Drivers who spend long hours alone in a car want a small companion on the dashboard. It shows moods through a pair of lit, animated eyes, and reacts when it is tapped or when the car moves. The product is a dashboard companion robot, sold as an accessory and gift.

It stands on grained plastic in front of the driver, whose eyes lie about 20 degrees above it and 0.8 m away. It must not throw glints into the windscreen. No screw, button or socket may show from the driver's seat. The owner turns it toward either seat and takes it indoors by hand, without tools. It charges from any ordinary USB-C cable and carries on when the cable is pulled.

| Need | Target or limit |
|---|---|
| Volume | 20,000 a year |
| Factory cost | at most €9, with tools written off over three years |
| Size on the dashboard, without cable | within 60 x 60 x 60 mm |
| Mass, with the plug | at most 60 g |
| Lit face | at least 28 mm across |
| Eyes | level within 2 degrees |
| Supply | 5 V, USB-C; plug grips up to 12 x 6.4 mm with rounded ends; plugging force up to 20 N |
| Power of the face | 0.2 W |
| Running time off the cable | 5 h |
| Cabin air | -10 to 60 °C in use; no damage when parked in the sun |
| Hold on the dashboard | stays put to 3 g sideways; comes off with 15 N or less |
| Fall | 1 m onto a hard floor, and still works |
| Outline facing the occupants | radius 2.5 mm or more |

The designer's answer:

## What the dashboard asks

Three cases size the robot.

- **Driving.** At the 60 g limit, 3 g sideways is 0.06 × 9.81 × 3 = 1.8 N.
- **A 1 m fall.** The electronics and face weigh about 27 g. I take 750 g of deceleration, which pulls on them with 200 N. This is an estimate to be tested.
- **Plugging in.** 20 N acts on the socket, along the plug.

Heat decides the materials: 60 °C air, with sun on top.

## Expression without movement

| Choice | Taken | Alternative, and why it loses |
|---|---|---|
| Expression | eyes drawn on a screen | A turning head: a small servo drawing 0.1 A at 5 V takes 0.5 W, against 0.2 W |
| Light source | round 1.28 inch colour LCD, 240 x 240 | LED matrix: at 2 mm pitch only 16 dots across, so a slanted brow becomes steps |
| Energy store | 0.3 Ah lithium cell | Capacitor: 1 Wh at 5 V needs 2 × 3600 / 25 = 288 F |
| Body | ball with a flat foot | Upright can: a flat round screen meets its curved side in a wavy edge, on a ball in a plain circle |
| Hold | magnet on a stuck pad | Tape on the ball: it could be neither turned nor lifted off |

The LCD is a stock part with its cover glass already bonded on, which serves the cost aim. A motion sensor on the main board is to feel taps and driving.

## A ball round a flat panel

The panel is 35.6 mm across, but its connection tab reaches further. The tab's corners lie √(6² + 20.3²) = 21.2 mm from the screen axis. The shell's mouth is therefore 42.8 mm across, and its rim 44.6 mm. On a 54 mm ball that rim stands 15.2 mm ahead of the centre. From the front of the glass to the mouth of the USB socket there are then 35.4 mm for display, cell and two boards.

The bezel rolls inward from the rim to a 32.8 mm opening at 3.2 mm radius, above the 2.5 mm asked. The glass lies 3.7 mm behind the crest, so a flat floor meets the bezel first.

## Getting a core out of a narrow mouth

The cavity is 49.2 mm across behind a 42.8 mm mouth. A one-piece ball would need a collapsing core, which the cost aim rules out. Two half balls joined at the equator would put a seam on the outline that the driver sees.

So the shell is a ring whose core leaves to the rear. A back cover closes it 8.2 mm behind the centre. The foot's recess straddles that plane, so the whole foot belongs to the cover, as a tongue in a notch of the shell. Only at the foot's front edge does this seam come round to the driver's side, at a grazing 7 degrees or less.

## One head, drawn home from behind

Everything electric is built onto the bezel, and the open head can be tested on the bench. It slides into the shell from the front. Two screws through the back cover pull it onto a 30 degree conical seat. Once the closing bosses are shortened, which isn't in the model yet, the screws will also press the cover onto the shell and its cemented joint. No lead runs to the shell.

In a fall each screw line carries 100 N. The shortest grip is in the carrier's posts, with 2.1 mm of full thread: π × 1.7 × 2.1 = 11 mm², or about 220 N at 20 MPa. The closing screws stand 4.5 mm from the posts, so the socket holder bends under 100 × 4.5 = 450 N mm a side. A ribbed deck takes it, at an estimated 30 MPa; PC-ABS yields at about 50.

The socket lies 5.9 mm beyond the nearest screw of its board. The plug's 20 N gives 118 N mm over 16.9 mm of board, 1 mm thick: 118 × 6 / 16.9 = 42 MPa, far below the 350 or so that FR4 bears.

## Glass that no screw squeezes

Black foam tape holds the glass behind the bezel. From behind, a 2 mm foam ring squeezed to 1.3 mm presses on the display. The carrier's screws close plastic on plastic. A step 0.3 mm behind the display's rim takes a finger's push.

Two keys on the bezel catch the tab 2.1 mm before the glass seats, so it cannot be stuck down crooked. Their play allows 0.8 degrees. The key between bezel and shell allows 0.4 on the centred seat, and the foot's tongue in the shell another 0.4.

## Holding on, and letting go

An 18 x 1 mm magnet stays on the dashboard. The ball carries a 20 x 0.6 mm steel disc, wider than the magnet because a thin magnet pulls mostly at its rim. I estimate 9 N. With friction of 0.3 that holds 2.7 N sideways against 1.8. Tipping needs 9 × 9 = 81 N mm, and 3 g gives 1.8 × 23 = 41.

The port sits 10.5 mm above the screen axis. The cable leaves its strain relief 19 mm above the dashboard; on the axis it would be under 10.

## Materials and processes

| Piece | Material | Process | What it asks of the shape |
|---|---|---|---|
| Rear shell, bezel | PC-ABS, matte black paint | injection moulding, no slides | draft; bezel cored from behind |
| Back cover | PC-ABS, matte black paint | injection moulding, one slide | recess flared 25 degrees |
| Carrier, socket holder | PC-ABS | injection moulding, no slides | all features along one axis |
| Window tape, cushion, cell tape, pad | foam | die cutting | flat outlines |
| Mounting disc | steel DC01, nickel | stamping | plain disc |
| Both boards | FR4 | etched, placed, reflowed | – |

PC-ABS keeps more stiffness than ABS in a hot car. At 20,000 a year moulding pays, and one slide in five moulds keeps the tools cheap. The shell's parting line lies on the equator, where it is polished off before painting.

Bought are the display, protected cell, magnet, USB-C socket, switch, connectors, cable and eight identical 1.7 x 6 screws.

## Leads and heat

The display's flat tail passes the main board's lower flat and turns into a socket behind, at 1.5 mm inside radius. The cell's 25 mm leads and the socket board's 22 mm leads end in keyed plugs. The cell has 1.2 mm to swell. Charging stops outside 0 to 45 °C, and the robot switches off above 70 °C at the cell.

## Assembly and service

1. Stick tape and display into the bezel; screw on the carrier with its cushion.
2. Tape in the cell. Screw down main board and socket holder together; connect tail and cell.
3. Screw on the socket board, plug in its lead and test.
4. Cement the cover into the shell and bond in the disc.
5. Slide in the head and drive the two closing screws.
6. Stick the pad to the magnet and set it on the disc.

To reach the cell, take out the two closing screws and push the head out through the port. Then unplug the leads and the tail, and take out the two screws in the holder's legs.

## Check against the brief

| Target | Verdict |
|---|---|
| Volume | met for the moulds: 20,000 at a minute a shot take 333 hours |
| Cost €9 | not costed; stock display, simple moulds and one screw size serve it; to be priced before release |
| 60 mm cube | met: 54 wide, 52 high, 49 deep |
| 60 g | met on estimate: 42 g; a sum of all pieces with magnet and plug comes nearer 48 |
| Lit face 28 mm | met: 32.4 |
| Level within 2 degrees | not shown: 1.6 with all play one way, to which the tolerances of display and mouldings must be added |
| USB-C grip | met: pocket 13 x 7 for 12 x 6.4 |
| Any USB-C cable | not shown: the socket board still needs a 5.1 kΩ resistor on each CC contact |
| Plugging force 20 N | met: 42 MPa in the board, against 350; 20 × 12.5 / 2 / 2.9 = 43 N on each screw in the holder's legs, against 220 |
| 0.2 W | not shown: 3.7 V × 0.05 A = 0.19 W, but the same current from a full cell's 4.2 V makes 0.21; the draw must be worked out and the backlight dimmed to suit |
| 5 h | to be tested when new: 1.11 Wh / 0.2 W = 5.5 h; missed when cold or age leaves 80 % of it, 4.4 h, so the new cell must hold more |
| -10 to 60 °C in use | missed in full sun at 60 °C, where it switches off; the cell charges only between 0 and 45 °C |
| Parked in the sun | missed with this cell: estimated at 78 °C, rated 85; 7 degrees are too few to rest on an estimate, and the heat in a parked car is still to be measured |
| 3 g, 15 N | to be tested: 9 N estimated |
| 1 m fall | to be tested |
| Radius 2.5 mm | met: 3.2 |
| Nothing technical in sight | met: screws, button and port are all at the back |
| No glints | to be tested: the paint is matte, but the cover glass is not |

Weak spots:

- Plugging in pushes harder than the magnet holds, so the owner steadies the ball.
- Bezel seat and closing bosses meet at the same nominal depth, so tolerances of the whole stack show at the front seam. The bosses must be shortened, so that the bezel always seats first.
- The foam tape in front of the glass is the only gasket; it keeps out dust, not water.

What comes next, none of it in the model below yet:

1. Before release, ask the buyer whether the robot may sleep in full sun at 60 °C and charge only between 0 and 45 °C. If not, display and cell must both be rated to work hotter, and the cell to charge in frost and heat as well, which may break the €9.
2. Change the cell before release: it has little heat margin, and a lithium pouch that overheats can burst and burn. The new one must be rated by its maker well above the heat measured in a parked car, and both the ball and its cost may have to grow for it.
3. Draw the parts still missing from both boards and write the firmware. Until then moving eyes, the answer to taps and driving, and running on without the cable aren't shown.

design.py (build123d, millimetres) builds the pieces and their assembly, and ends with product, the parts list, where each made piece names the folder of its shop programs. Its other words: bodies: what moves as one, the first standing still; joins: how the copies of a body hold; joints: a tree, each at 0 in the pose drawn; holds_by: the pair that keeps a setting, or hand, or load; flexible: thin and springy; stops: copies that meet at the end of a range; cables: drawn only; order: each copy with the way it comes from, and how far; show: about six seconds of the product at work; comes_out: pulls right out; in_place: wound, tied or threaded where it sits; yearly: how many are made in a year; spec: the ratings, loads, sizes and flows of such a product.

FILE: design.py
"""Dashboard companion robot: a ball with a round screen that pulls faces, charged through USB-C.

The ball's frame has its origin at the ball's centre, Z out through the screen, Y up the face and X across it.
Shell, back cover, bezel, carrier and socket holder are drawn in that frame. Everything electric is built onto the bezel as one head,
which slides into the shell and is drawn home by two screws from behind.
The robot has no driven axis; only its button and its charging plug move.
"""
from math import atan2, cos, degrees, dist, radians, sin, sqrt, tan

from build123d import *


# Ball
BALL_D = 54
WALL = 1.5
TILT = 20  # the face looks up at the driver
RIM_D = 44.6  # the shell's edge of the seam
BEZEL_D = 44.2  # the bezel's edge of the seam
OPENING_D = 32.8

# Foot
FOOT_DROP = 24  # centre to the flat underneath
DISC_D, DISC_T = 20, 0.6  # steel; wider than the magnet, whose pull comes from its rim
MAGNET_D, MAGNET_T, PAD_T = 18, 1, 1  # they stay on the dashboard when the ball is lifted off
GATE_Y, GATE_ROOM = -26.6, 0.6  # the gates of shell and cover are cut on small flats at the foot's front edge
RECESS_FLOOR, RECESS_DRAFT = 1.2, 25  # the recess leaves the mould at a slant, and leads the magnet in

# Back cover
BORE_D = 49.2  # the shell's bore, in which the cover's lip is cemented
COVER_LIP_T, COVER_LIP_H, CEMENT = 1, 2, 0.05
BACK_Z, BACK_T = -22.5, 1.5  # floors of the plug's pocket and of the screws' wells
PORT_Y = 10.5  # high on the back, so that the cable clears the dashboard
PORT = (9.4, 3.7)  # for a USB-C receptacle
PORT_POCKET = (13, 7, 2)  # clear of a USB-C plug's grip
ROW_Y = -2  # the button, the closing screws and the main board's posts stand in one row
CLOSING_X, WELL_D = 10.5, 3.6
DIMPLE_D, DIMPLE_Z, DIMPLE_SLOPE = 6, -25.5, 60  # the button lies sunk, clear of a fall
BUTTON_HOLE = 4.2

# Joint of bezel and shell
PLAY = 0.1  # a side
DRAFT, SHUT_OFF = 1, 3  # degrees
ROOT_R, LEAD_IN = 0.35, 0.5  # at the roots of ribs and bosses; at mouths
MOUTH_D = 42.8
SEAT_ANGLE = 30
LAND_Z, LAND_SLOPE = 12, 30  # the mouth is straight down to here, and then opens into the ball
LIP_T, LIP_DEPTH = 0.8, 1.5
KEY_D, KEY_Y = 3, 20.4  # notch at the top of the mouth
LUG_ANGLES = (25, 45, 135, 155, 205, 225, 315, 335)  # ribs of the carrier that meet the mouth in a fall

# Face
ROLL_WALL, GROOVE_Z = 1.7, 14.9  # the roll is cored out from behind
RIB_ANGLES, RIB_L, RIB_T = (55, 125, 235, 305), 2.8, 1  # centre the window
TAB_KEY, TAB_KEY_AT, TAB_KEY_Z = (1.8, 1.4), 0.6, 10  # two keys take the display's tab before the tape grips; share of its flank
TAPE_T, TAPE_BORE = 0.5, 33
WINDOW_T = 0.8  # cover glass, which the display's maker bonds on
DISPLAY_D, DISPLAY_H, DISPLAY_T = 35.6, 38.1, 1.6  # 1.28 inch round panel
GLASS_T, TAB_W, TAB_ROOT_W, TAB_PLAY = 0.8, 12, 20, 0.5
CUSHION_D, CUSHION_BORE, CUSHION_T, CUSHION_SQUEEZE = 32, 25, 2, 0.7
STOP_R, STOP_GAP = 16.5, 0.3  # a step behind the display's rim takes a finger's push off the tape
TAIL_W, TAIL_T, TAIL_END_T, TAIL_Y, TAIL_BEND = 6.5, 0.15, 0.3, -19.4, 1.5  # 12 ways at 0.5 pitch
EYE_BROW = ((1.3, -2.4), (9.4, 3.5))
EYE_CORNER = ((10.3, 3.8), (11.6, 3), (12.4, 0.2), (11.5, -3))
EYE_LID = ((9.5, -4.4), (2.1, -5.4))
EYE_TIP = (0.7, -3.8)
IMAGE_T = 0.05

# Inside
FLOOR_T, POCKET_WALL = 1.5, 1
SCREW_D, SCREW_L, SCREW_HEAD_D, SCREW_HEAD_H = 1.7, 6, 3.2, 1.4
PILOT_D, PILOT_DEPTH, CLEAR_D, BOSS_D = 1.35, 5.6, 2.1, 3.8
EAR_X, EAR_W = 19.6, 6  # the carrier's two screws
CELL_T, CELL_W, CELL_L, CELL_BOARD_L = 6, 20, 31.5, 4.5  # 602030 pouch
CELL_SWELL, CELL_PLAY, GUIDE_L = 1.2, 0.7, 20
CELL_TAPE = (16, 22, 2)
BOARD_T = 1
BOARD_D, BOARD_H = 39, 34  # flats for the tail and the cell's leads
POST_X = 15
SOCKET_BOARD, SOCKET_BOARD_Y = (19, 28, 2), 1.5
DECK_Z, DECK_T, BEAM_T = -7, 1.3, 1.2  # the socket holder's deck and its ribs
LEG_D, LEG_FLOOR = 5.8, 1.2
CLOSING_BOSS_D, CORING_D = 4.4, 2.2
HOLDER_BOSS_Y = 6.6  # to each side of the row

# Connectors; places are on their boards, seen from the side that carries the parts
USB_OUTSIDE, USB_INSIDE, USB_TONGUE = (8.94, 3.16), (8.34, 2.56), (6.69, 0.7, 4.5)  # USB-C receptacle
USB_H, USB_DEPTH = 7.5, 6.2  # upright USB-C receptacle
USB_LEGS, USB_LEG_HOLE, USB_PEGS, USB_PEG_HOLE = (4.8, 4.3), 0.7, 7.5, 0.65
USB_SLOT_HOLE = 1  # the receptacle's second peg takes a slot of 1 x 0.58, which is drilled at its length
PLUG_SHELL, PLUG_SHELL_T, PLUG_OUT, PLUG_SLOT = (8.25, 2.4), 0.2, 6.65, (6.75, 0.9, 5.5)  # USB-C plug
CONTACTS, CONTACT_PITCH, CONTACT = 12, 0.5, (0.25, 0.2, 4.5)  # USB-C plug
PLUG_GRIP, PLUG_RELIEF = (12, 6.4, 13), 9
CABLE_D = 4
CABLE_RUN = (([2, 76, 14], [0.15, 1, 0]), ([13, 115, 21], [0.4, 0.85, 0.35]), ([32, 150, 40], [0.5, 0.7, 0.5]))  # places and headings
SH_PITCH, SH_BODY, SH_NOSE, SH_HEAD, SH_GRIP = 1, (2.9, 4.25), (2, 3), 2, 0.04  # JST SH
ZIF_BODY, ZIF_SLOT_Z, ZIF_DEPTH = (9.1, 5.6, 2), 0.6, 3.4  # Hirose FH12, 12 ways
TAIL_SOCKET_AT, CELL_SOCKET_AT, POWER_SOCKET_AT = (0, -16), (0, 13), (-13.9, 7.6)  # middles of the mouths
WIRE_X, WIRE_PITCH, WIRE_HOLE, WIRE_D = -7.6, 2.7, 0.6, 0.8  # the power lead's holes in the socket board
WIRE_BEND, CELL_SLACK = 2.4, 2  # the slack lets the cell's plug be lifted out of its socket
SWITCH_W, SWITCH_BODY_H, SWITCH_H, BUTTON_D, BUTTON_TRAVEL = 6, 3.5, 11, 3.5, 0.25  # tactile switch 6 x 6 x 11
SWITCH_PINS, SWITCH_PIN, SWITCH_HOLE = (6.5, 4.5), (0.3, 0.7, 3.5), 1.1


def other_leg(hypotenuse, leg):
    return sqrt(hypotenuse**2 - leg**2)


def lean(height, angle=DRAFT):
    return height * tan(radians(angle))


BALL_R, RIM_R, MOUTH_R, OPENING_R = BALL_D / 2, RIM_D / 2, MOUTH_D / 2, OPENING_D / 2
RIM_Z = other_leg(BALL_R, RIM_R)
ROLL_R = (RIM_R - OPENING_R) / (1 + RIM_R / BALL_R)  # tangent to the ball at the seam and to the opening
ROLL_Z = RIM_Z * (1 - ROLL_R / BALL_R)
LIP_R = MOUTH_R - PLAY
POCKET_R = DISPLAY_D / 2 + PLAY
CARRIER_R = POCKET_R + POCKET_WALL
FOOT_R, BORE_R = other_leg(BALL_R, FOOT_DROP), BORE_D / 2
COVER_Z = -FOOT_DROP * sin(radians(TILT))  # the cover's seam lies behind the equator, level with the middle of the foot
NOTCH_Z = COVER_Z + FOOT_R * cos(radians(TILT))
RECESS_R, RECESS_DEPTH = DISC_D / 2 + PLAY, DISC_T + MAGNET_T
TAB_ROOT = Vector(TAB_ROOT_W / 2, -other_leg(DISPLAY_D / 2, TAB_ROOT_W / 2))
TAB_TIP = Vector(TAB_W / 2, DISPLAY_D / 2 - DISPLAY_H)

# The stack, from the roll backward: each is the rear face of its piece
TAPE_Z = ROLL_Z - TAPE_T
WINDOW_Z = TAPE_Z - WINDOW_T
DISPLAY_Z = WINDOW_Z - DISPLAY_T
CUSHION_Z = DISPLAY_Z - CUSHION_T + CUSHION_SQUEEZE
FLOOR_Z = CUSHION_Z - FLOOR_T
CELL_Z = FLOOR_Z - TAPE_T - CELL_T
POST_Z = CELL_Z - CELL_SWELL
BOARD_Z = POST_Z - BOARD_T
SOCKET_BOARD_Z = BACK_Z + USB_H
REST_Z = SOCKET_BOARD_Z + BOARD_T
CLOSING_Z = BACK_Z + BACK_T

POSTS = [(-POST_X, ROW_Y), (POST_X, ROW_Y)]
CLOSING_SCREWS = [(-CLOSING_X, ROW_Y), (CLOSING_X, ROW_Y)]
HOLDER_BOSSES = [(0, ROW_Y - HOLDER_BOSS_Y), (0, ROW_Y + HOLDER_BOSS_Y)]
WIRE_HOLES = [(WIRE_X, POWER_SOCKET_AT[1] + (k - 1.5) * WIRE_PITCH) for k in range(4)]

FOOT = Plane.XY.rotated((TILT - 90, 0, 0)).offset(-FOOT_DROP)
STANDING = (Align.CENTER, Align.CENTER, Align.MIN)
HANGING = (Align.CENTER, Align.CENTER, Align.MAX)


def seat_z(r):
    """Height of the cone on which the bezel sits."""
    return RIM_Z - lean(RIM_R - r, SEAT_ANGLE)


def pilot_hole(depth=PILOT_DEPTH):
    """A screw's pilot with its lead-in, going down from the origin."""
    with BuildPart() as hole:
        Cylinder(PILOT_D / 2, depth, align=HANGING)
        Cone(PILOT_D / 2, SCREW_D / 2, 0.3, align=HANGING)
    return hole.part


def roots(part, z):
    """The edges at which ribs and posts rise from the plate's face at height z."""
    plate = part.faces().filter_by_position(Axis.Z, z - 0.01, z + 0.01).sort_by(SortBy.AREA)[-1]
    return plate.inner_wires().edges()


def foot_outline(less=0):
    """The foot's rim, drawn out along Y. The whole foot belongs to the cover, as a tongue that lies in a notch of the shell."""
    with BuildPart() as prism:
        with BuildSketch(Plane.XZ.offset(BALL_R / 2)):
            with Locations((0, COVER_Z)):
                Ellipse(FOOT_R - less, NOTCH_Z - COVER_Z - less)
        extrude(amount=2 * BALL_R)
    return prism.part


def make_rear_shell():
    """The ball from the bezel's seam to behind its equator. Its core leaves to the rear."""
    bore_r = BORE_R - lean(LAND_Z - COVER_Z, DRAFT / 2)
    shoulder_z = LAND_Z - (bore_r - MOUTH_R) / tan(radians(LAND_SLOPE))
    with BuildPart() as shell:
        with BuildSketch(Plane.XZ) as section:
            with BuildLine():
                arc = ThreePointArc((other_leg(BALL_R, COVER_Z), COVER_Z), (BALL_R, 0), (RIM_R, RIM_Z))
                Polyline(arc @ 1, (MOUTH_R, seat_z(MOUTH_R)), (MOUTH_R, LAND_Z), (bore_r, shoulder_z), (BORE_R, COVER_Z), arc @ 0)
            make_face()
            fillet(section.vertices().filter_by_position(Axis.Y, 0, LAND_Z - 1), 5 * WALL)
        revolve(axis=Axis.Z)
        add(foot_outline(), mode=Mode.SUBTRACT)
        split(bisect_by=Plane.XZ.offset(-GATE_Y), keep=Keep.BOTTOM)
        with Locations((0, KEY_Y, LAND_Z + 1)):
            Cylinder(KEY_D / 2, 3, align=STANDING, mode=Mode.SUBTRACT)
    return shell.part


def cover_room():
    """The room inside the back cover. The wall follows the foot and all that is sunk into the back."""
    inner_r, lip_r, deep = BALL_R - WALL, BORE_R - CEMENT - COVER_LIP_T, BALL_R + CLOSING_Z
    with BuildPart() as room:
        with BuildSketch(Plane.XZ):
            with BuildLine():
                arc = RadiusArc((0, -inner_r), (lip_r, -other_leg(inner_r, lip_r)), -inner_r)
                Polyline(arc @ 1, (lip_r + lean(LAND_Z - COVER_Z), LAND_Z), (0, LAND_Z), arc @ 0)
            make_face()
        revolve(axis=Axis.Z)
        split(bisect_by=FOOT.offset(RECESS_DEPTH + RECESS_FLOOR), keep=Keep.TOP)
        with BuildSketch(Plane.XY.offset(CLOSING_Z)):
            with Locations((0, PORT_Y)):
                RectangleRounded(*(size + 2 * BACK_T for size in PORT_POCKET[:2]), PORT_POCKET[2] + BACK_T)
            with Locations(*CLOSING_SCREWS):
                Circle(WELL_D / 2 + BACK_T)
        extrude(amount=-deep, taper=-SHUT_OFF, mode=Mode.SUBTRACT)
        with Locations((0, ROW_Y, DIMPLE_Z + BACK_T)):
            Cone(DIMPLE_D / 2 + LEAD_IN + lean(deep, DIMPLE_SLOPE), DIMPLE_D / 2 + LEAD_IN, deep, align=HANGING, mode=Mode.SUBTRACT)
    return room.part


def foot_recess():
    """For the steel disc and the magnet."""
    with BuildPart() as recess:
        with Locations(FOOT.location):
            Cone(RECESS_R + lean(RECESS_DEPTH, RECESS_DRAFT), RECESS_R, RECESS_DEPTH, align=STANDING)
    return recess.part


def make_back_cover():
    # The back of the ball is a piece of its own, since no straight core leaves the narrow mouth
    lip_r, lip_z, deep = BORE_R - CEMENT, COVER_Z + COVER_LIP_H, BALL_R + BACK_Z
    with BuildPart() as tongue:
        add(foot_outline(PLAY))
        split(bisect_by=FOOT.offset(RECESS_DEPTH + RECESS_FLOOR), keep=Keep.BOTTOM)
        split(bisect_by=Plane.XY.offset(COVER_Z), keep=Keep.TOP)
        split(bisect_by=Plane.XY.offset(NOTCH_Z - GATE_ROOM), keep=Keep.BOTTOM)
    with BuildPart() as cover:
        with BuildSketch(Plane.XZ) as section:
            with BuildLine():
                arc = RadiusArc((0, -BALL_R), (other_leg(BALL_R, COVER_Z), COVER_Z), -BALL_R)
                Polyline(arc @ 1, (lip_r, COVER_Z), (lip_r - lean(COVER_LIP_H, DRAFT / 2), lip_z), (0, lip_z), arc @ 0)
            make_face()
            chamfer(section.vertices().group_by(Axis.Y)[-1].sort_by(Axis.X)[-1], 0.3)
        revolve(axis=Axis.Z)
        add(tongue.part)
        split(bisect_by=FOOT, keep=Keep.TOP)
        add([cover_room(), foot_recess()], mode=Mode.SUBTRACT)
        with BuildSketch(Plane.XY.offset(BACK_Z)):  # the plug's pocket and the screws' wells
            with Locations((0, PORT_Y)):
                RectangleRounded(*PORT_POCKET)
            with Locations(*CLOSING_SCREWS):
                Circle(WELL_D / 2)
        extrude(amount=-deep, taper=-SHUT_OFF, mode=Mode.SUBTRACT)
        with BuildSketch(Plane.XY.offset(BACK_Z)):
            with Locations((0, PORT_Y)):
                SlotOverall(*PORT)
            with Locations(*CLOSING_SCREWS):
                Circle(CLEAR_D / 2)
        extrude(amount=BACK_T, mode=Mode.SUBTRACT)
        with BuildSketch(Plane.XY.offset(CLOSING_Z - LEAD_IN)):  # leads the receptacle in
            with Locations((0, PORT_Y)):
                SlotOverall(*PORT)
        extrude(amount=LEAD_IN, taper=-45, mode=Mode.SUBTRACT)
        with Locations((0, ROW_Y, DIMPLE_Z)):
            Cone(DIMPLE_D / 2 + lean(deep, DIMPLE_SLOPE), DIMPLE_D / 2, deep, align=HANGING, mode=Mode.SUBTRACT)
            Cylinder(BUTTON_HOLE / 2, BACK_T, align=STANDING, mode=Mode.SUBTRACT)
        with Locations((0, ROW_Y, DIMPLE_Z + BACK_T)):  # leads the button in
            Cone(BUTTON_HOLE / 2, BUTTON_HOLE / 2 + LEAD_IN, LEAD_IN, align=HANGING, mode=Mode.SUBTRACT)
    return cover.part


def bezel_rib(length, width, tip_z, lead):
    """A rib that hangs from the bezel's groove. It bears with its face at x = 0, which ends in a lead-in."""
    high = GROOVE_Z + PLAY - tip_z
    with BuildPart() as rib:
        with BuildSketch(Plane.XY.offset(tip_z)):
            Rectangle(length, width, align=(Align.MIN, Align.CENTER))
        extrude(amount=high, taper=-DRAFT / 2)
        chamfer(rib.edges().group_by(Axis.Z)[0].sort_by(Axis.X)[0], lead)
    return rib.part


def make_bezel():
    edge_r, roll_x = BEZEL_D / 2, OPENING_R + ROLL_R
    lip_z = seat_z(MOUTH_R) - LIP_DEPTH
    groove_in, groove_out = OPENING_R + ROLL_WALL, LIP_R - LIP_T
    groove_r = (groove_out - groove_in) / 2
    flank = TAB_TIP - TAB_ROOT
    on_flank = Pos(TAB_ROOT + flank * TAB_KEY_AT) * Rot(0, 0, degrees(atan2(flank.Y, flank.X)) + 90) * Pos(PLAY, 0)
    with BuildPart() as tab_key:  # ends inside the lip
        with Locations(on_flank):
            add(bezel_rib(*TAB_KEY, TAB_KEY_Z, LEAD_IN))
        with Locations((0, 0, TAB_KEY_Z)):
            Cone(LIP_R - LEAD_IN, LIP_R - LEAD_IN + lean(BALL_R), BALL_R, align=STANDING, mode=Mode.INTERSECT)
    with BuildPart() as boss:  # stands between the display and the mouth
        with BuildSketch(Plane.XZ):
            tall = seat_z(LIP_R) - CUSHION_Z
            Polygon((POCKET_R, CUSHION_Z), (LIP_R, CUSHION_Z), (LIP_R, GROOVE_Z + 0.2), (POCKET_R, GROOVE_Z + 0.2), align=None)
        revolve(axis=Axis.Z)
        with Locations((EAR_X, 0, CUSHION_Z)):
            Cone(BOSS_D / 2, BOSS_D / 2 + lean(2 * tall), 2 * tall, align=STANDING, mode=Mode.INTERSECT)
    with BuildPart() as bezel:
        with BuildSketch(Plane.XZ):
            with BuildLine():
                roll = ThreePointArc((OPENING_R, ROLL_Z), (roll_x, ROLL_Z + ROLL_R), (edge_r, ROLL_Z + other_leg(ROLL_R, edge_r - roll_x)))
                groove = ThreePointArc((groove_out, GROOVE_Z - groove_r), (groove_in + groove_r, GROOVE_Z), (groove_in, GROOVE_Z - groove_r))
                Polyline(roll @ 1, (edge_r, seat_z(edge_r)), (LIP_R, seat_z(LIP_R)), (LIP_R, lip_z + 0.3), (LIP_R - 0.3, lip_z), (groove_out, lip_z), groove @ 0)
                Polyline(groove @ 1, (groove_in, ROLL_Z), roll @ 0)
            make_face()
        revolve(axis=Axis.Z)
        with Locations(*[Rot(0, 0, angle) * Pos(POCKET_R - PLAY / 2, 0) for angle in RIB_ANGLES]):
            add(bezel_rib(RIB_L, RIB_T, WINDOW_Z + PLAY, 0.3))
        add([tab_key.part, mirror(tab_key.part, Plane.YZ, mode=Mode.PRIVATE)])
        with BuildSketch(Plane.XY.offset(lip_z + 0.3)):  # the key keeps the eyes level
            with Locations((0, KEY_Y)):
                Circle(KEY_D / 2 - PLAY)
            Circle(LIP_R - LIP_T / 2, mode=Mode.SUBTRACT)
        extrude(amount=LIP_DEPTH + 0.3)
        with PolarLocations(0, 2):
            add(boss.part)
        with Locations(*[Location((x, 0, CUSHION_Z), (180, 0, 0)) for x in (-EAR_X, EAR_X)]):
            add(pilot_hole(GROOVE_Z - CUSHION_Z), mode=Mode.SUBTRACT)  # cored to the wall, so that the crest doesn't sink
    return bezel.part


def make_window_tape():
    with BuildPart() as tape:
        with BuildSketch():
            Circle(DISPLAY_D / 2)
            Circle(TAPE_BORE / 2, mode=Mode.SUBTRACT)
        extrude(amount=TAPE_T)
    return tape.part


def make_display_window():
    with BuildPart() as window:
        Cylinder(DISPLAY_D / 2, WINDOW_T, align=STANDING)
    return window.part


def display_outline():
    root_y, tab_y = TAB_ROOT.Y, TAB_TIP.Y
    with BuildSketch() as outline:
        with BuildLine():
            arc = ThreePointArc((TAB_ROOT_W / 2, root_y), (0, DISPLAY_D / 2), (-TAB_ROOT_W / 2, root_y))
            Polyline(arc @ 1, (-TAB_W / 2, tab_y), (TAB_W / 2, tab_y), arc @ 0)
        make_face()
    return outline.sketch


def eye_outline():
    with BuildSketch() as outline:
        with BuildLine():
            brow, lid = Line(*EYE_BROW), Line(*EYE_LID)
            Spline(brow @ 1, *EYE_CORNER, lid @ 0, tangents=(brow % 1, lid % 0), tangent_scalars=(1, 1))
            Spline(lid @ 1, EYE_TIP, brow @ 0, tangents=(lid % 1, brow % 0), tangent_scalars=(1, 1))
        make_face()
    return outline.sketch


def make_display_backlight():
    with BuildPart() as backlight:
        extrude(display_outline(), amount=DISPLAY_T - GLASS_T, dir=(0, 0, 1))
    return backlight.part


def make_display_glass():
    with BuildPart() as glass:
        extrude(display_outline(), amount=GLASS_T, dir=(0, 0, -1))
        with Locations((0, -DISPLAY_D / 2 - 2, 0)):  # ledge with the driver chip
            Box(TAB_ROOT_W, 4, GLASS_T / 2, align=HANGING, mode=Mode.SUBTRACT)
        with Locations((0, -DISPLAY_D / 2 - 1, -GLASS_T / 2)):
            Box(9, 0.8, 0.25, align=STANDING)
    return glass.part


def make_led_eye():
    """The pixels of the bought display that are lit for one eye of the angry face."""
    with BuildPart() as eye:
        extrude(eye_outline(), amount=IMAGE_T / 2, both=True)
    return eye.part


def make_display_tail():
    """Its contacts lie on the inside of the bend and look at the board."""
    level = BOARD_Z - ZIF_SLOT_Z - TAIL_T - DISPLAY_Z
    end_y = TAIL_SOCKET_AT[1] + ZIF_DEPTH
    with BuildPart() as tail:
        with BuildSketch(Plane.YZ):
            with BuildLine():
                outer = FilletPolyline((TAIL_Y, 0), (TAIL_Y, level), (end_y, level), radius=TAIL_BEND + TAIL_T)
                inner = FilletPolyline((TAIL_Y + TAIL_T, 0), (TAIL_Y + TAIL_T, level + TAIL_T), (end_y, level + TAIL_T), radius=TAIL_BEND)
                Line(outer @ 0, inner @ 0)
                Line(outer @ 1, inner @ 1)
            make_face()
            with Locations((end_y, level + TAIL_T)):  # the stiffener lies on the far side, under the flip lock
                Rectangle(ZIF_DEPTH + 1, TAIL_END_T, align=(Align.MAX, Align.MAX))
        extrude(amount=TAIL_W / 2, both=True)
    return tail.part


def make_display_cushion():
    with BuildPart() as cushion:
        with BuildSketch():
            Circle(CUSHION_D / 2)
            Circle(CUSHION_BORE / 2, mode=Mode.SUBTRACT)
        extrude(amount=CUSHION_T)
    return cushion.part


def lug():
    """A rib on the carrier's wall, along +X. It guides the head into the mouth, and takes a sideways fall off the bezel's bosses."""
    top_z, outer_r = seat_z(MOUTH_R) - LIP_DEPTH - 2 * PLAY, LIP_R - PLAY
    with BuildPart() as rib:
        with BuildSketch(Plane.XY.offset(CUSHION_Z)):
            with Locations((outer_r, 0)):
                Rectangle(outer_r - CARRIER_R + POCKET_WALL / 2, BEAM_T, align=(Align.MAX, Align.CENTER))
        foot = rib.pending_faces[0]
        extrude(amount=top_z - CUSHION_Z, taper=DRAFT / 2)
        extrude(foot, amount=-FLOOR_T, taper=DRAFT / 2)
        chamfer(rib.edges().group_by(Axis.Z)[0].sort_by(Axis.X)[-1], 2 * LEAD_IN)
    return rib.part


def make_carrier():
    wall_h, stop_z, guide_x = WINDOW_Z - CUSHION_Z, DISPLAY_Z - STOP_GAP, CELL_W / 2 + CELL_PLAY + RIB_T / 2
    post_tips = [Location((x, y, POST_Z), (180, 0, 0)) for x, y in POSTS]
    with BuildPart() as carrier:
        with BuildSketch(Plane.XZ):  # floor and the display's pocket
            Polygon((0, FLOOR_Z), (CARRIER_R - lean(FLOOR_T), FLOOR_Z), (CARRIER_R, CUSHION_Z), (CARRIER_R - lean(wall_h), WINDOW_Z),
                    (POCKET_R + 0.3, WINDOW_Z), (POCKET_R + lean(wall_h), WINDOW_Z - 0.3), (POCKET_R, stop_z),
                    (STOP_R + lean(stop_z - CUSHION_Z), stop_z), (STOP_R, CUSHION_Z), (0, CUSHION_Z), align=None)
        revolve(axis=Axis.Z)
        with BuildSketch(Plane.XY.offset(CUSHION_Z)):  # gaps for the bezel's bosses and the display's tab
            Rectangle(BALL_D, BOSS_D + 2 * PLAY)
            Rectangle(TAB_ROOT_W + 2 * TAB_PLAY, BALL_R, align=(Align.CENTER, Align.MAX))
        extrude(amount=wall_h, mode=Mode.SUBTRACT)
        with BuildSketch(Plane.XY.offset(FLOOR_Z)):  # ears
            RectangleRounded(2 * LIP_R, EAR_W, 2.5)
            Circle(POCKET_R, mode=Mode.SUBTRACT)
        extrude(amount=FLOOR_T)
        with Locations((0, TAIL_Y + 1, FLOOR_Z)):  # way for the tail
            Box(TAB_W, 3, FLOOR_T, align=(Align.CENTER, Align.MAX, Align.MIN), mode=Mode.SUBTRACT)
        with Locations(*[Rot(0, 0, angle) for angle in LUG_ANGLES]):
            add(lug())
        with BuildSketch(Plane.XY.offset(POST_Z)):  # the cell lies between two guides, on which the board rests
            with Locations((-guide_x, 0), (guide_x, 0)):
                Rectangle(RIB_T, GUIDE_L)
        extrude(amount=FLOOR_Z - POST_Z, taper=-DRAFT / 2)
        with BuildSketch(Plane.XY.offset(POST_Z + 1)):  # ribs tie the posts to the guides
            for x, y in POSTS:
                with Locations((x / abs(x) * (abs(x) + guide_x) / 2, y)):
                    Rectangle(abs(x) - guide_x, RIB_T)
        extrude(amount=FLOOR_Z - POST_Z - 1, taper=-DRAFT / 2)
        with Locations(*post_tips):
            Cone(BOSS_D / 2 + lean(FLOOR_Z - POST_Z, DRAFT / 2), BOSS_D / 2, FLOOR_Z - POST_Z, align=HANGING)
            add(pilot_hole(), mode=Mode.SUBTRACT)
        fillet(roots(carrier.part, FLOOR_Z), ROOT_R)
        with Locations((-EAR_X, 0, FLOOR_Z), (EAR_X, 0, FLOOR_Z)):
            Cylinder(CLEAR_D / 2, FLOOR_T, align=STANDING, mode=Mode.SUBTRACT)
    return carrier.part


def make_screw():
    """Thread-forming pan head screw; its thread is drawn plain."""
    with BuildPart() as screw:
        with BuildSketch(Plane.XZ) as section:
            Polygon((0, -SCREW_L), (0.15, -SCREW_L), (SCREW_D / 2, 0.8 * SCREW_D - SCREW_L), (SCREW_D / 2, 0),
                    (SCREW_HEAD_D / 2, 0), (SCREW_HEAD_D / 2, SCREW_HEAD_H), (0, SCREW_HEAD_H), align=None)
            fillet(section.vertices().group_by(Axis.X)[-1].sort_by(Axis.Y)[-1], 0.6)
        revolve(axis=Axis.Z)
        with BuildSketch(Plane.XY.offset(SCREW_HEAD_H)):  # cross recess
            Rectangle(1.7, 0.4)
            Rectangle(0.4, 1.7)
        extrude(amount=-0.8, mode=Mode.SUBTRACT)
    return screw.part


def make_cell_tape():
    with BuildPart() as tape:
        with BuildSketch():
            RectangleRounded(*CELL_TAPE)
        extrude(amount=TAPE_T)
    return tape.part


def make_cell():
    with BuildPart() as cell:
        with Locations((0, -CELL_BOARD_L / 2, 0)):
            Box(CELL_W, CELL_L - CELL_BOARD_L, CELL_T, align=STANDING)
        fillet(cell.edges().filter_by(Axis.Y), 0.3 * CELL_T)
        fillet(cell.faces().sort_by(Axis.Y)[0].edges(), 0.7)
    return cell.part


def make_cell_protection():
    with BuildPart() as protection:
        with Locations((0, (CELL_L - CELL_BOARD_L) / 2, CELL_T / 2)):
            Box(CELL_W - 1.5, CELL_BOARD_L, 0.6 * CELL_T)
        fillet(protection.faces().sort_by(Axis.Y)[-1].edges(), 0.5)
    return protection.part


def make_main_board():
    """The bare board; its parts are placed with its circuit."""
    with BuildPart() as board:
        with BuildSketch():
            Circle(BOARD_D / 2)
            Rectangle(BALL_D, BOARD_H, mode=Mode.INTERSECT)
            with Locations(*POSTS):
                Circle(CLEAR_D / 2, mode=Mode.SUBTRACT)
        extrude(amount=BOARD_T)
    return board.part


def make_socket_board():
    with BuildPart() as board:
        with BuildSketch():
            with Locations((0, SOCKET_BOARD_Y)):
                RectangleRounded(*SOCKET_BOARD)
            with Locations(*CLOSING_SCREWS):  # the holder's tall bosses locate it
                Circle(CLOSING_BOSS_D / 2 + 2 * PLAY, mode=Mode.SUBTRACT)
            with Locations(*HOLDER_BOSSES):
                Circle(CLEAR_D / 2, mode=Mode.SUBTRACT)
            with Locations((0, PORT_Y)):
                with GridLocations(*USB_LEGS, 2, 2):
                    Circle(USB_LEG_HOLE / 2, mode=Mode.SUBTRACT)
                with Locations((-USB_PEGS / 2, 0)):
                    Circle(USB_PEG_HOLE / 2, mode=Mode.SUBTRACT)
                with Locations((USB_PEGS / 2, 0)):
                    Circle(USB_SLOT_HOLE / 2, mode=Mode.SUBTRACT)
            with Locations((0, ROW_Y)):
                with GridLocations(*SWITCH_PINS, 2, 2):
                    Circle(SWITCH_HOLE / 2, mode=Mode.SUBTRACT)
            with Locations(*WIRE_HOLES):
                Circle(WIRE_HOLE / 2, mode=Mode.SUBTRACT)
        extrude(amount=BOARD_T)
    return board.part


def make_socket_holder():
    """A ribbed bridge over the main board. It carries the socket board, and the closing screws draw the head in by it."""
    rear_z = DECK_Z - DECK_T
    leg_r, boss_r = LEG_D / 2 + lean(BOARD_Z - DECK_Z), CLOSING_BOSS_D / 2
    ribs = [CLOSING_SCREWS, *[(a, b) for a in CLOSING_SCREWS for b in HOLDER_BOSSES]]
    with BuildPart() as holder:
        with BuildSketch(Plane.XY.offset(DECK_Z)) as deck:
            with Locations(*POSTS, *HOLDER_BOSSES):
                Circle(leg_r + 2 * ROOT_R)
            make_hull(deck.edges())
        extrude(amount=-DECK_T, taper=DRAFT)
        for a, b in ribs:
            with BuildSketch(Plane.XY.offset(REST_Z)):
                with Locations(Location(((a[0] + b[0]) / 2, (a[1] + b[1]) / 2), degrees(atan2(b[1] - a[1], b[0] - a[0])))):
                    Rectangle(dist(a, b), BEAM_T)
            extrude(amount=rear_z - REST_Z, taper=-DRAFT / 2)
        with Locations(*[(x, y, DECK_Z) for x, y in POSTS]):  # legs
            Cone(leg_r, LEG_D / 2, BOARD_Z - DECK_Z, align=STANDING)
            Cone(leg_r - lean(DECK_Z - REST_Z, DRAFT / 2), leg_r, DECK_Z - REST_Z, align=HANGING)
        with Locations(*[(x, y, CLOSING_Z) for x, y in CLOSING_SCREWS]):
            Cone(boss_r, boss_r + lean(rear_z - CLOSING_Z, DRAFT / 2), rear_z - CLOSING_Z, align=STANDING)
        with Locations(*[(x, y, REST_Z) for x, y in HOLDER_BOSSES]):
            Cone(BOSS_D / 2, BOSS_D / 2 + lean(rear_z - REST_Z), rear_z - REST_Z, align=STANDING)
        with Locations(*[Location((x, y, z), (180, 0, 0)) for places, z in ((CLOSING_SCREWS, CLOSING_Z), (HOLDER_BOSSES, REST_Z)) for x, y in places]):
            add(pilot_hole(), mode=Mode.SUBTRACT)
        with Locations(*[(x, y, DECK_Z) for x, y in CLOSING_SCREWS]):  # the tall bosses are cored from the front
            Cone(CORING_D / 2 - lean(DECK_Z - REST_Z), CORING_D / 2, DECK_Z - REST_Z, align=HANGING, mode=Mode.SUBTRACT)
        with Locations(*[(x, y, BOARD_Z - LEG_FLOOR) for x, y in POSTS]):  # the main board's screws go down the legs
            deep = BOARD_Z - LEG_FLOOR - REST_Z
            Cone(WELL_D / 2 + lean(deep, DRAFT / 2), WELL_D / 2, deep, align=HANGING, mode=Mode.SUBTRACT)
            Cylinder(CLEAR_D / 2, LEG_FLOOR, align=STANDING, mode=Mode.SUBTRACT)
    return holder.part


def make_power_switch():
    with BuildPart() as switch:
        Box(SWITCH_W, SWITCH_W, SWITCH_BODY_H, align=STANDING)
        with Locations((0, 0, SWITCH_BODY_H)):
            Cylinder(BUTTON_D / 2 + PLAY, 1 + BUTTON_TRAVEL, align=HANGING, mode=Mode.SUBTRACT)
        with Locations((0, 0, 1)):  # terminals, bent out of the body and down through the board
            with GridLocations(SWITCH_W, SWITCH_PINS[1], 2, 2):
                Box(SWITCH_PINS[0] - SWITCH_W + SWITCH_PIN[0], SWITCH_PIN[1], SWITCH_PIN[0], align=STANDING)
            with GridLocations(*SWITCH_PINS, 2, 2):
                Box(*SWITCH_PIN[:2], SWITCH_PIN[2] + 1, align=HANGING)
    return switch.part


def make_power_button():
    with BuildPart() as button:
        with Locations((0, 0, SWITCH_H)):
            Cylinder(BUTTON_D / 2, SWITCH_H - SWITCH_BODY_H + 1, align=HANGING)
        chamfer(button.edges().group_by(Axis.Z)[-1], 0.15)
    return button.part


def make_usb_socket_shell():
    with BuildPart() as shell:
        with BuildSketch():
            SlotOverall(*USB_OUTSIDE)
            SlotOverall(*USB_INSIDE, mode=Mode.SUBTRACT)
        extrude(amount=USB_H)
        with GridLocations(USB_LEGS[0], USB_LEGS[1] - 0.5, 2, 2):  # legs, bent out and down through the board
            Box(0.5, 0.8, 0.3, align=STANDING)
        with GridLocations(*USB_LEGS, 2, 2):
            Box(0.5, 0.3, BOARD_T, align=HANGING)
    return shell.part


def make_usb_socket_tongue():
    with BuildPart() as tongue:
        with BuildSketch():
            SlotOverall(*USB_INSIDE)
        extrude(amount=USB_H - USB_DEPTH)
        with Locations((0, 0, USB_H - USB_DEPTH)):
            Box(*USB_TONGUE, align=STANDING)
        chamfer(tongue.edges().group_by(Axis.Z)[-1], 0.15)
        with GridLocations(USB_PEGS, 0, 2, 1):
            Cylinder(USB_PEG_HOLE / 2 - PLAY, 0.7, align=HANGING)
    return tongue.part


def make_tail_socket():
    """Flip-lock socket; its mouth is at the origin and opens to -Y."""
    with BuildPart() as socket:
        Box(*ZIF_BODY, align=(Align.CENTER, Align.MIN, Align.MIN))
        chamfer(socket.edges().group_by(Axis.Z)[-1].sort_by(Axis.Y)[0], 0.5)
        with Locations((0, 0, ZIF_SLOT_Z)):
            Box(TAIL_W, ZIF_DEPTH, TAIL_END_T, align=(Align.CENTER, Align.MIN, Align.MIN), mode=Mode.SUBTRACT)
        with Locations((0, ZIF_DEPTH, ZIF_BODY[2])):  # hinge of the lock
            Box(ZIF_BODY[0], 0.2, 0.4, align=HANGING, mode=Mode.SUBTRACT)
    return socket.part


def sh_nose(ways, tight=0):
    """Section of a JST SH plug's nose, with the ribs that key it."""
    with BuildSketch() as nose:
        Rectangle((ways + 1) * SH_PITCH + tight, SH_NOSE[0] + tight)
        with Locations((0, -SH_NOSE[0] / 4)):
            Rectangle((ways + 1.4) * SH_PITCH, SH_NOSE[0] / 2)
    return nose.sketch


def sh_socket(ways):
    """Its mouth is at the origin and opens to +Z."""
    with BuildPart() as socket:
        Box((ways + 2) * SH_PITCH, *SH_BODY, align=HANGING)
        extrude(sh_nose(ways), amount=SH_NOSE[1], dir=(0, 0, -1), mode=Mode.SUBTRACT)
    return socket.part


def sh_plug(ways):
    with BuildPart() as plug:
        Box((ways + 2) * SH_PITCH, SH_BODY[0] - PLAY, SH_HEAD, align=STANDING)
        extrude(sh_nose(ways, SH_GRIP), amount=SH_NOSE[1], dir=(0, 0, -1))
    return plug.part


def make_power_socket():
    return sh_socket(4)


def make_power_plug():
    return sh_plug(4)


def make_cell_socket():
    return sh_socket(3)


def make_cell_plug():
    return sh_plug(3)


def make_mounting_disc():
    with BuildPart() as disc:
        Cylinder(DISC_D / 2, DISC_T, align=STANDING)
    return disc.part


def make_dashboard_magnet():
    with BuildPart() as magnet:
        Cylinder(MAGNET_D / 2, MAGNET_T, align=STANDING)
        chamfer(magnet.edges().filter_by(GeomType.CIRCLE), 0.15)
    return magnet.part


def make_dashboard_pad():
    with BuildPart() as pad:
        Cylinder(MAGNET_D / 2, PAD_T, align=STANDING)
    return pad.part


def make_usb_plug_shell():
    with BuildPart() as shell:
        with BuildSketch():
            SlotOverall(*PLUG_SHELL)
            SlotOverall(*(size - 2 * PLUG_SHELL_T for size in PLUG_SHELL), mode=Mode.SUBTRACT)
        extrude(amount=PLUG_OUT)
    return shell.part


def make_usb_plug_insert():
    with BuildPart() as insert:
        with BuildSketch():
            SlotOverall(*(size - 2 * PLUG_SHELL_T for size in PLUG_SHELL))
        extrude(amount=PLUG_OUT - 0.3)
        with Locations((0, 0, PLUG_OUT)):
            Box(*PLUG_SLOT, align=HANGING, mode=Mode.SUBTRACT)
    return insert.part


def make_usb_plug_contacts():
    """Two rows of spring strips, drawn into the tongue that they pinch."""
    with BuildPart() as contacts:
        with Locations((0, 0, PLUG_OUT - PLUG_SLOT[2])):
            with GridLocations(CONTACT_PITCH, USB_TONGUE[1], CONTACTS, 2):
                Box(*CONTACT, align=STANDING)
    return contacts.part


def make_usb_plug_grip():
    with BuildPart() as grip:
        with BuildSketch():
            RectangleRounded(*PLUG_GRIP[:2], 2.8)
        extrude(amount=-PLUG_GRIP[2])
        fillet(grip.edges().group_by(Axis.Z)[0], 1)
        with Locations((0, 0, -PLUG_GRIP[2])):  # strain relief
            Cone(CABLE_D / 2 + 0.3, CABLE_D / 2 + 0.7, PLUG_RELIEF - 0.5, align=HANGING)
            Cylinder(CABLE_D / 2, PLUG_RELIEF, align=HANGING)
    return grip.part

# Places
BALL = Pos(0, 0, FOOT_DROP + PAD_T) * Rot(90 - TILT, 0, 0)
REARWARD = Rot(0, 180, 0)
SCREEN = BALL * Pos(0, 0, WINDOW_Z)
MAIN_BOARD = BALL * Pos(0, 0, POST_Z) * REARWARD
SOCKET_BOARD_PLACE = BALL * Pos(0, 0, REST_Z) * REARWARD
USB_SOCKET = SOCKET_BOARD_PLACE * Pos(0, PORT_Y, BOARD_T)
SWITCH = SOCKET_BOARD_PLACE * Pos(0, ROW_Y, BOARD_T)
CELL_SOCKET = MAIN_BOARD * Pos(*CELL_SOCKET_AT, BOARD_T + SH_BODY[1])
POWER_SOCKET = MAIN_BOARD * Pos(*POWER_SOCKET_AT, BOARD_T + SH_BODY[1]) * Rot(0, 0, 90)
USB_PLUG = BALL * Pos(0, PORT_Y, BACK_Z + USB_DEPTH - PLUG_OUT)

if __name__ == "__main__":
    screw, eye = make_screw(), make_led_eye()
    assembly = Compound(children=[
        BALL * make_rear_shell(),  # Rear shell-1
        BALL * make_back_cover(),  # Back cover-1
        BALL * make_bezel(),  # Bezel-1
        BALL * Pos(0, 0, TAPE_Z) * make_window_tape(),  # Window tape-1
        SCREEN * make_display_window(),  # Display window-1
        SCREEN * make_display_glass(),  # Display glass-1
        *[SCREEN * Pos(0, 0, WINDOW_T + IMAGE_T / 2) * Rot(0, turn, 0) * eye for turn in (0, 180)],  # LED eye
        BALL * Pos(0, 0, DISPLAY_Z) * make_display_backlight(),  # Display backlight-1
        BALL * Pos(0, 0, DISPLAY_Z) * make_display_tail(),  # Display tail-1
        BALL * Pos(0, 0, CUSHION_Z) * make_display_cushion(),  # Display cushion-1
        BALL * make_carrier(),  # Carrier-1
        *[BALL * Pos(x, 0, FLOOR_Z) * REARWARD * screw for x in (-EAR_X, EAR_X)],  # Screw
        BALL * Pos(0, -CELL_BOARD_L / 2, FLOOR_Z - TAPE_T) * make_cell_tape(),  # Cell tape-1
        BALL * Pos(0, 0, CELL_Z) * make_cell(),  # Cell-1
        BALL * Pos(0, 0, CELL_Z) * make_cell_protection(),  # Cell protection-1
        MAIN_BOARD * make_main_board(),  # Main board-1
        *[MAIN_BOARD * Pos(x, y, BOARD_T + LEG_FLOOR) * screw for x, y in POSTS],  # Screw
        MAIN_BOARD * Pos(*TAIL_SOCKET_AT, BOARD_T) * make_tail_socket(),  # Tail socket-1
        CELL_SOCKET * make_cell_socket(),  # Cell socket-1
        CELL_SOCKET * make_cell_plug(),  # Cell plug-1
        POWER_SOCKET * make_power_socket(),  # Power socket-1
        POWER_SOCKET * make_power_plug(),  # Power plug-1
        BALL * make_socket_holder(),  # Socket holder-1
        SOCKET_BOARD_PLACE * make_socket_board(),  # Socket board-1
        *[SOCKET_BOARD_PLACE * Pos(x, y, BOARD_T) * screw for x, y in HOLDER_BOSSES],  # Screw
        USB_SOCKET * make_usb_socket_shell(),  # USB socket shell-1
        USB_SOCKET * make_usb_socket_tongue(),  # USB socket tongue-1
        SWITCH * make_power_switch(),  # Power switch-1
        SWITCH * make_power_button(),  # Power button-1
        *[BALL * Pos(x, y, BACK_Z) * REARWARD * screw for x, y in CLOSING_SCREWS],  # Screw
        Pos(0, 0, PAD_T + MAGNET_T) * make_mounting_disc(),  # Mounting disc-1
        Pos(0, 0, PAD_T) * make_dashboard_magnet(),  # Dashboard magnet-1
        make_dashboard_pad(),  # Dashboard pad-1
        USB_PLUG * make_usb_plug_shell(),  # USB plug shell-1
        USB_PLUG * make_usb_plug_insert(),  # USB plug insert-1
        USB_PLUG * make_usb_plug_contacts(),  # USB plug contacts-1
        USB_PLUG * make_usb_plug_grip(),  # USB plug grip-1
    ])


def point(x, y, z, place=BALL):
    return list((place * Pos(x, y, z)).position)


def way(x, y, z, place=BALL):
    return list(Vector(point(x, y, z, place)) - place.position)


def cell_lead(k, finish):
    """From the cell's protection board round the main board's upper edge, and in a bow into way k of the plug; 25 long."""
    x, start_z, end_z = k * SH_PITCH, CELL_Z + CELL_T / 2, BOARD_Z - SH_BODY[1] - SH_HEAD
    outer_y, end_y, bow_z = CELL_L / 2 + WIRE_BEND, CELL_SOCKET_AT[1], end_z - CELL_SLACK
    return {"d": WIRE_D, "finish": finish, "through": [
        ["ball", point(x, CELL_L / 2, start_z), UP], ["ball", point(x, outer_y, start_z - WIRE_BEND), REAR], ["ball", point(x, outer_y, bow_z), REAR],
        ["ball", point(x, (outer_y + end_y) / 2, bow_z - (outer_y - end_y) / 2), way(0, -1, 0)],
        ["ball", point(x, end_y, bow_z), FRONT], ["ball", point(x, end_y, end_z), FRONT]]}


def power_lead(k, finish):
    """From hole k of the socket board in a bow round its edge, and down the head's open side into way k of the power plug; 18 long."""
    start_x, start_y, end_x, end_y = -WIRE_X, WIRE_HOLES[k][1], -POWER_SOCKET_AT[0], POWER_SOCKET_AT[1] + (k - 1.5) * SH_PITCH
    bow_r = (end_x - start_x) / 2
    return {"d": WIRE_D, "finish": finish, "through": [
        ["ball", point(start_x, start_y, SOCKET_BOARD_Z), REAR],
        ["ball", point(start_x + bow_r, (start_y + end_y) / 2, SOCKET_BOARD_Z - bow_r), way(2 * bow_r, end_y - start_y, 0)],
        ["ball", point(end_x, end_y, SOCKET_BOARD_Z), FRONT], ["ball", point(end_x, end_y, BOARD_Z - SH_BODY[1] - SH_HEAD), FRONT]]}


FRONT, REAR, UP, DOWN = way(0, 0, 1), way(0, 0, -1), way(0, 1, 0), [0, 0, -1]
DISPLAY = "round 1.28 inch IPS display 240 x 240, GC9A01, backlit, 3.3 V 30 mA, with bonded cover glass and 12-way tail for a bottom-contact socket"
CELL = "lithium polymer pouch cell 602030, dash-camera grade for -20 to 85 C, 3.7 V, 0.3 Ah, with protection board, 10k thermistor and three 25 mm leads"
TACT = "tactile switch 6 x 6 x 11, through-hole, 1.6 N"
USB_RECEPTACLE = "USB-C receptacle G-Switch GT-USB-7051A, upright, 16 pins, 7.5 high, 5 V 3 A"
USB_CABLE = "USB-C plug, moulded on a white 4 mm charging cable, 5 V 3 A"
PLUG_PARTS = ["USB plug shell-1", "USB plug insert-1", "USB plug contacts-1", "USB plug grip-1"]

product = {
    "name": "Dashboard companion robot for a car",
    "yearly": 20000,
    "pieces": {
        "Rear shell": {"folder": "rear_shell", "material": "PC-ABS", "finish": "black paint"},
        "Back cover": {"folder": "back_cover", "material": "PC-ABS", "finish": "black paint"},
        "Bezel": {"folder": "bezel", "material": "PC-ABS", "finish": "black paint"},
        "Window tape": {"folder": "window_tape", "material": "foam", "finish": "black foam"},
        "Display cushion": {"folder": "display_cushion", "material": "foam", "finish": "dark grey foam"},
        "Carrier": {"folder": "carrier", "material": "PC-ABS", "finish": "black plastic"},
        "Cell tape": {"folder": "cell_tape", "material": "foam", "finish": "black foam"},
        "Main board": {"folder": "main_board", "material": "FR4", "finish": "green plastic"},
        "Socket board": {"folder": "socket_board", "material": "FR4", "finish": "green plastic"},
        "Socket holder": {"folder": "socket_holder", "material": "PC-ABS", "finish": "black plastic"},
        "Mounting disc": {"folder": "mounting_disc", "material": "steel DC01", "finish": "nickel"},
        "Dashboard pad": {"folder": "dashboard_pad", "material": "foam", "finish": "black foam"},  # double-sided acrylic foam, by which the magnet sticks to the dashboard
        "Dashboard magnet": {"bought": f"MAGNET {MAGNET_D}x{MAGNET_T}"},  # N35H, for 120 C
        "Display window": {"bought": DISPLAY, "material": "glass", "finish": "#03030b plastic", "grams": 2},
        "Display glass": {"bought": DISPLAY, "material": "glass", "finish": "dark grey plastic", "grams": 2},
        "LED eye": {"bought": DISPLAY, "material": "glass", "finish": "#ffffff plastic", "grams": 0.02},
        "Display backlight": {"bought": DISPLAY, "material": "PC", "finish": "white plastic", "grams": 1.2},
        "Display tail": {"bought": DISPLAY, "material": "polyimide, copper", "finish": "#c8821e plastic", "grams": 0.05, "flexible": True},
        "Cell": {"bought": CELL, "material": "foil pouch, lithium polymer", "finish": "silver foil", "grams": 7.2},
        "Cell protection": {"bought": CELL, "material": "circuit board under polyimide tape", "finish": "yellow tape", "grams": 0.5},
        "Tail socket": {"bought": "FPC connector Hirose FH12-12S-0.5SH, 12 ways, bottom contact, flip lock", "material": "LCP", "finish": "#d9cfb4 plastic", "grams": 0.15},
        "Cell socket": {"bought": "connector JST BM03B-SRSS-TB, upright, 3 ways, 1 A", "material": "PA6", "finish": "#d9cfb4 plastic", "grams": 0.06},
        "Cell plug": {"bought": "plug JST SHR-03V-S-B, keyed, on the battery's leads, 1 A", "material": "PBT", "finish": "white plastic", "grams": 0.06},
        "Power socket": {"bought": "connector JST BM04B-SRSS-TB, upright, 4 ways, 1 A", "material": "PA6", "finish": "#d9cfb4 plastic", "grams": 0.07},
        "Power plug": {"bought": "plug JST SHR-04V-S-B, keyed, with four leads of 22 mm, AWG 28, 1 A", "material": "PBT", "finish": "white plastic", "grams": 0.2},
        "Power switch": {"bought": TACT, "material": "PA6", "finish": "black plastic", "grams": 0.25},
        "Power button": {"bought": TACT, "material": "acetal (POM)", "finish": "black plastic", "grams": 0.11},
        "USB socket shell": {"bought": USB_RECEPTACLE, "material": "stainless steel 304", "finish": "nickel", "grams": 0.4},
        "USB socket tongue": {"bought": USB_RECEPTACLE, "material": "LCP, gilt contacts", "finish": "black plastic", "grams": 0.15},
        "USB plug shell": {"bought": USB_CABLE, "material": "stainless steel 304", "finish": "nickel", "grams": 0.2},
        "USB plug insert": {"bought": USB_CABLE, "material": "PBT", "finish": "white plastic", "grams": 0.1},
        "USB plug contacts": {"bought": USB_CABLE, "material": "phosphor bronze", "finish": "gold", "grams": 0.03, "flexible": True},
        "USB plug grip": {"bought": USB_CABLE, "material": "PVC", "finish": "white plastic", "grams": 2.2},
        "Screw": {"bought": f"TAPPING {SCREW_D}x{SCREW_L}"},
    },
    "bodies": {"ball": ["Rear shell-1"], "plug": PLUG_PARTS, "button": ["Power button-1"]},
    "joins": [
        ["Window tape-1", "Bezel-1", "glue"], ["Display window-1", "Window tape-1", "glue"],
        ["Display cushion-1", "Carrier-1", "glue"],
        ["Cell tape-1", "Carrier-1", "glue"], ["Cell-1", "Cell tape-1", "glue"],
        ["Cell protection-1", "Cell-1", "glue"],  # welded to the tabs and taped on by the cell's maker
        ["Tail socket-1", "Main board-1", "solder"], ["Cell socket-1", "Main board-1", "solder"], ["Power socket-1", "Main board-1", "solder"],
        ["Cell plug-1", "Cell socket-1", "press"], ["Power plug-1", "Power socket-1", "press"],  # friction locks that a hand undoes
        ["USB socket shell-1", "Socket board-1", "solder"], ["Power switch-1", "Socket board-1", "solder"],
        ["Back cover-1", "Rear shell-1", "glue"],  # solvent cement on the bare lip; the closing screws press this joint shut
        ["Mounting disc-1", "Back cover-1", "glue"],  # elastic transfer adhesive; its film of 0.1 isn't drawn
        ["Dashboard magnet-1", "Mounting disc-1", "magnet"],  # about 9 N: the ball stays put to 6 g, and is turned or lifted off by hand
        ["Dashboard pad-1", "Dashboard magnet-1", "glue"],
    ],
    "joints": [{"name": "charging plug", "type": "slide", "on": "ball", "moves": "plug", "at": point(0, PORT_Y, BACK_Z), "axis": REAR, "range": [0, 10],
                "comes_out": True, "holds_by": ["USB plug contacts-1", "USB socket tongue-1"]},
               {"name": "power button", "type": "slide", "on": "ball", "moves": "button", "at": point(0, 0, SWITCH_H, SWITCH), "axis": FRONT, "range": [0, BUTTON_TRAVEL]}],
    "stops": [{"joint": "charging plug", "at": 0, "between": ["USB plug shell-1", "USB socket tongue-1"]}],
    # Rails. 5 V, 0.2 A: white cable, USB-C receptacle, fuse, red and black wires of the power lead, charger and regulator on the main board.
    # 3.7 V, 0.13 A in and 0.05 A out: cell, red and black leads; the yellow one takes its thermistor to the charger and the controller.
    # 3.3 V, 0.05 A: regulator to controller, flash and motion sensor, and through the tail to the display and its backlight.
    # The cable or the button (blue and white wires of the power lead) switches the regulator on, and the controller holds it on.
    # It lets go on a long press, after ten still minutes, over 70 C at the cell, or when its watchdog bites; off, the cell gives 10 uA.
    # The charger stops outside 0 to 45 C. Taps on the ball are felt by the motion sensor. The firmware is left out
    "cables": [
        {"d": CABLE_D, "finish": "white plastic", "through": [
            ["plug", point(0, 0, -PLUG_GRIP[2] - PLUG_RELIEF, USB_PLUG), REAR], *[["ball", *station] for station in CABLE_RUN]]},
        power_lead(0, "red plastic"), power_lead(1, "black plastic"), power_lead(2, "blue plastic"), power_lead(3, "white plastic"),
        cell_lead(1, "red plastic"), cell_lead(0, "black plastic"), cell_lead(-1, "yellow plastic"),
    ],
    "order": [
        {"group": "main board", "steps": [
            {"put": ["Main board-1"]},
            {"put": ["Tail socket-1", "Cell socket-1", "Power socket-1"], "from": REAR, "travel": 10}]},
        {"group": "carrier", "steps": [
            {"put": ["Carrier-1"]},
            {"put": ["Display cushion-1"], "from": FRONT, "travel": 15}]},
        {"group": "socket board", "steps": [
            {"put": ["Socket board-1"]},
            {"put": ["USB socket shell-1", "USB socket tongue-1"], "from": REAR, "travel": 10},
            {"put": ["Power switch-1", "Power button-1"], "from": REAR, "travel": 10}]},
        {"group": "head", "steps": [
            {"put": ["Bezel-1"]},
            {"put": ["Window tape-1"], "from": REAR, "travel": 15},
            {"put": ["Display window-1", "Display glass-1", "LED eye-1", "LED eye-2", "Display backlight-1"], "from": REAR, "travel": 15},
            {"put": ["@carrier"], "from": REAR, "travel": 20},
            {"put": ["Screw-1", "Screw-2"], "from": REAR, "travel": 20},
            {"put": ["Cell tape-1"], "from": REAR, "travel": 15},
            {"put": ["Cell-1", "Cell protection-1"], "from": REAR, "travel": 15},
            {"put": ["@main board"], "from": REAR, "travel": 15},
            {"put": ["Socket holder-1"], "from": REAR, "travel": 15},
            {"put": ["Screw-3", "Screw-4"], "from": REAR, "travel": 25},
            {"put": ["Display tail-1"], "in_place": "threaded"},  # it comes on the display; here it is bent round the board and locked in its socket
            {"put": ["Cell plug-1"], "from": REAR, "travel": 4},
            {"put": ["@socket board"], "from": REAR, "travel": 15},
            {"put": ["Screw-5", "Screw-6"], "from": REAR, "travel": 20},
            {"put": ["Power plug-1"], "from": REAR, "travel": 4}]},  # it hangs on the socket board's lead; the head now runs, and is tested open
        {"group": "mount", "steps": [
            {"put": ["Dashboard magnet-1"]},
            {"put": ["Dashboard pad-1"], "from": DOWN, "travel": 10}]},
        {"put": ["Rear shell-1"]},
        {"put": ["Back cover-1"], "from": REAR, "travel": 20},
        {"put": ["Mounting disc-1"], "from": DOWN, "travel": 10},
        {"put": ["@head"], "from": FRONT, "travel": 50},
        {"put": ["Screw-7", "Screw-8"], "from": REAR, "travel": 15},  # each holds about 300 N; a fall of 1 m pulls on the head with 200 N at most
        {"put": ["@mount"], "from": DOWN, "travel": 10},
        {"put": PLUG_PARTS, "from": REAR, "travel": 12},
    ],
    "show": [{"move": {"charging plug": 10}, "seconds": 1}, {"move": {"charging plug": 0}, "seconds": 1},
             {"move": {"power button": BUTTON_TRAVEL}, "seconds": 0.3}, {"move": {"power button": 0}, "seconds": 0.3}, {"light": True, "seconds": 3.5}],
    "spec": {"grams": 42,
             "volts": 5, "watts": 0.2, "run_hours": 5,  # the face's own draw; the cable gives 0.9 W while the cell charges
             "use": "vehicle", "celsius": [-10, 60], "ambient": 60, "drop_mm": 1000,
             "loads": [{"on": "USB socket tongue-1", "newtons": 20, "way": FRONT}]},  # the hardest plug that USB-C allows
}
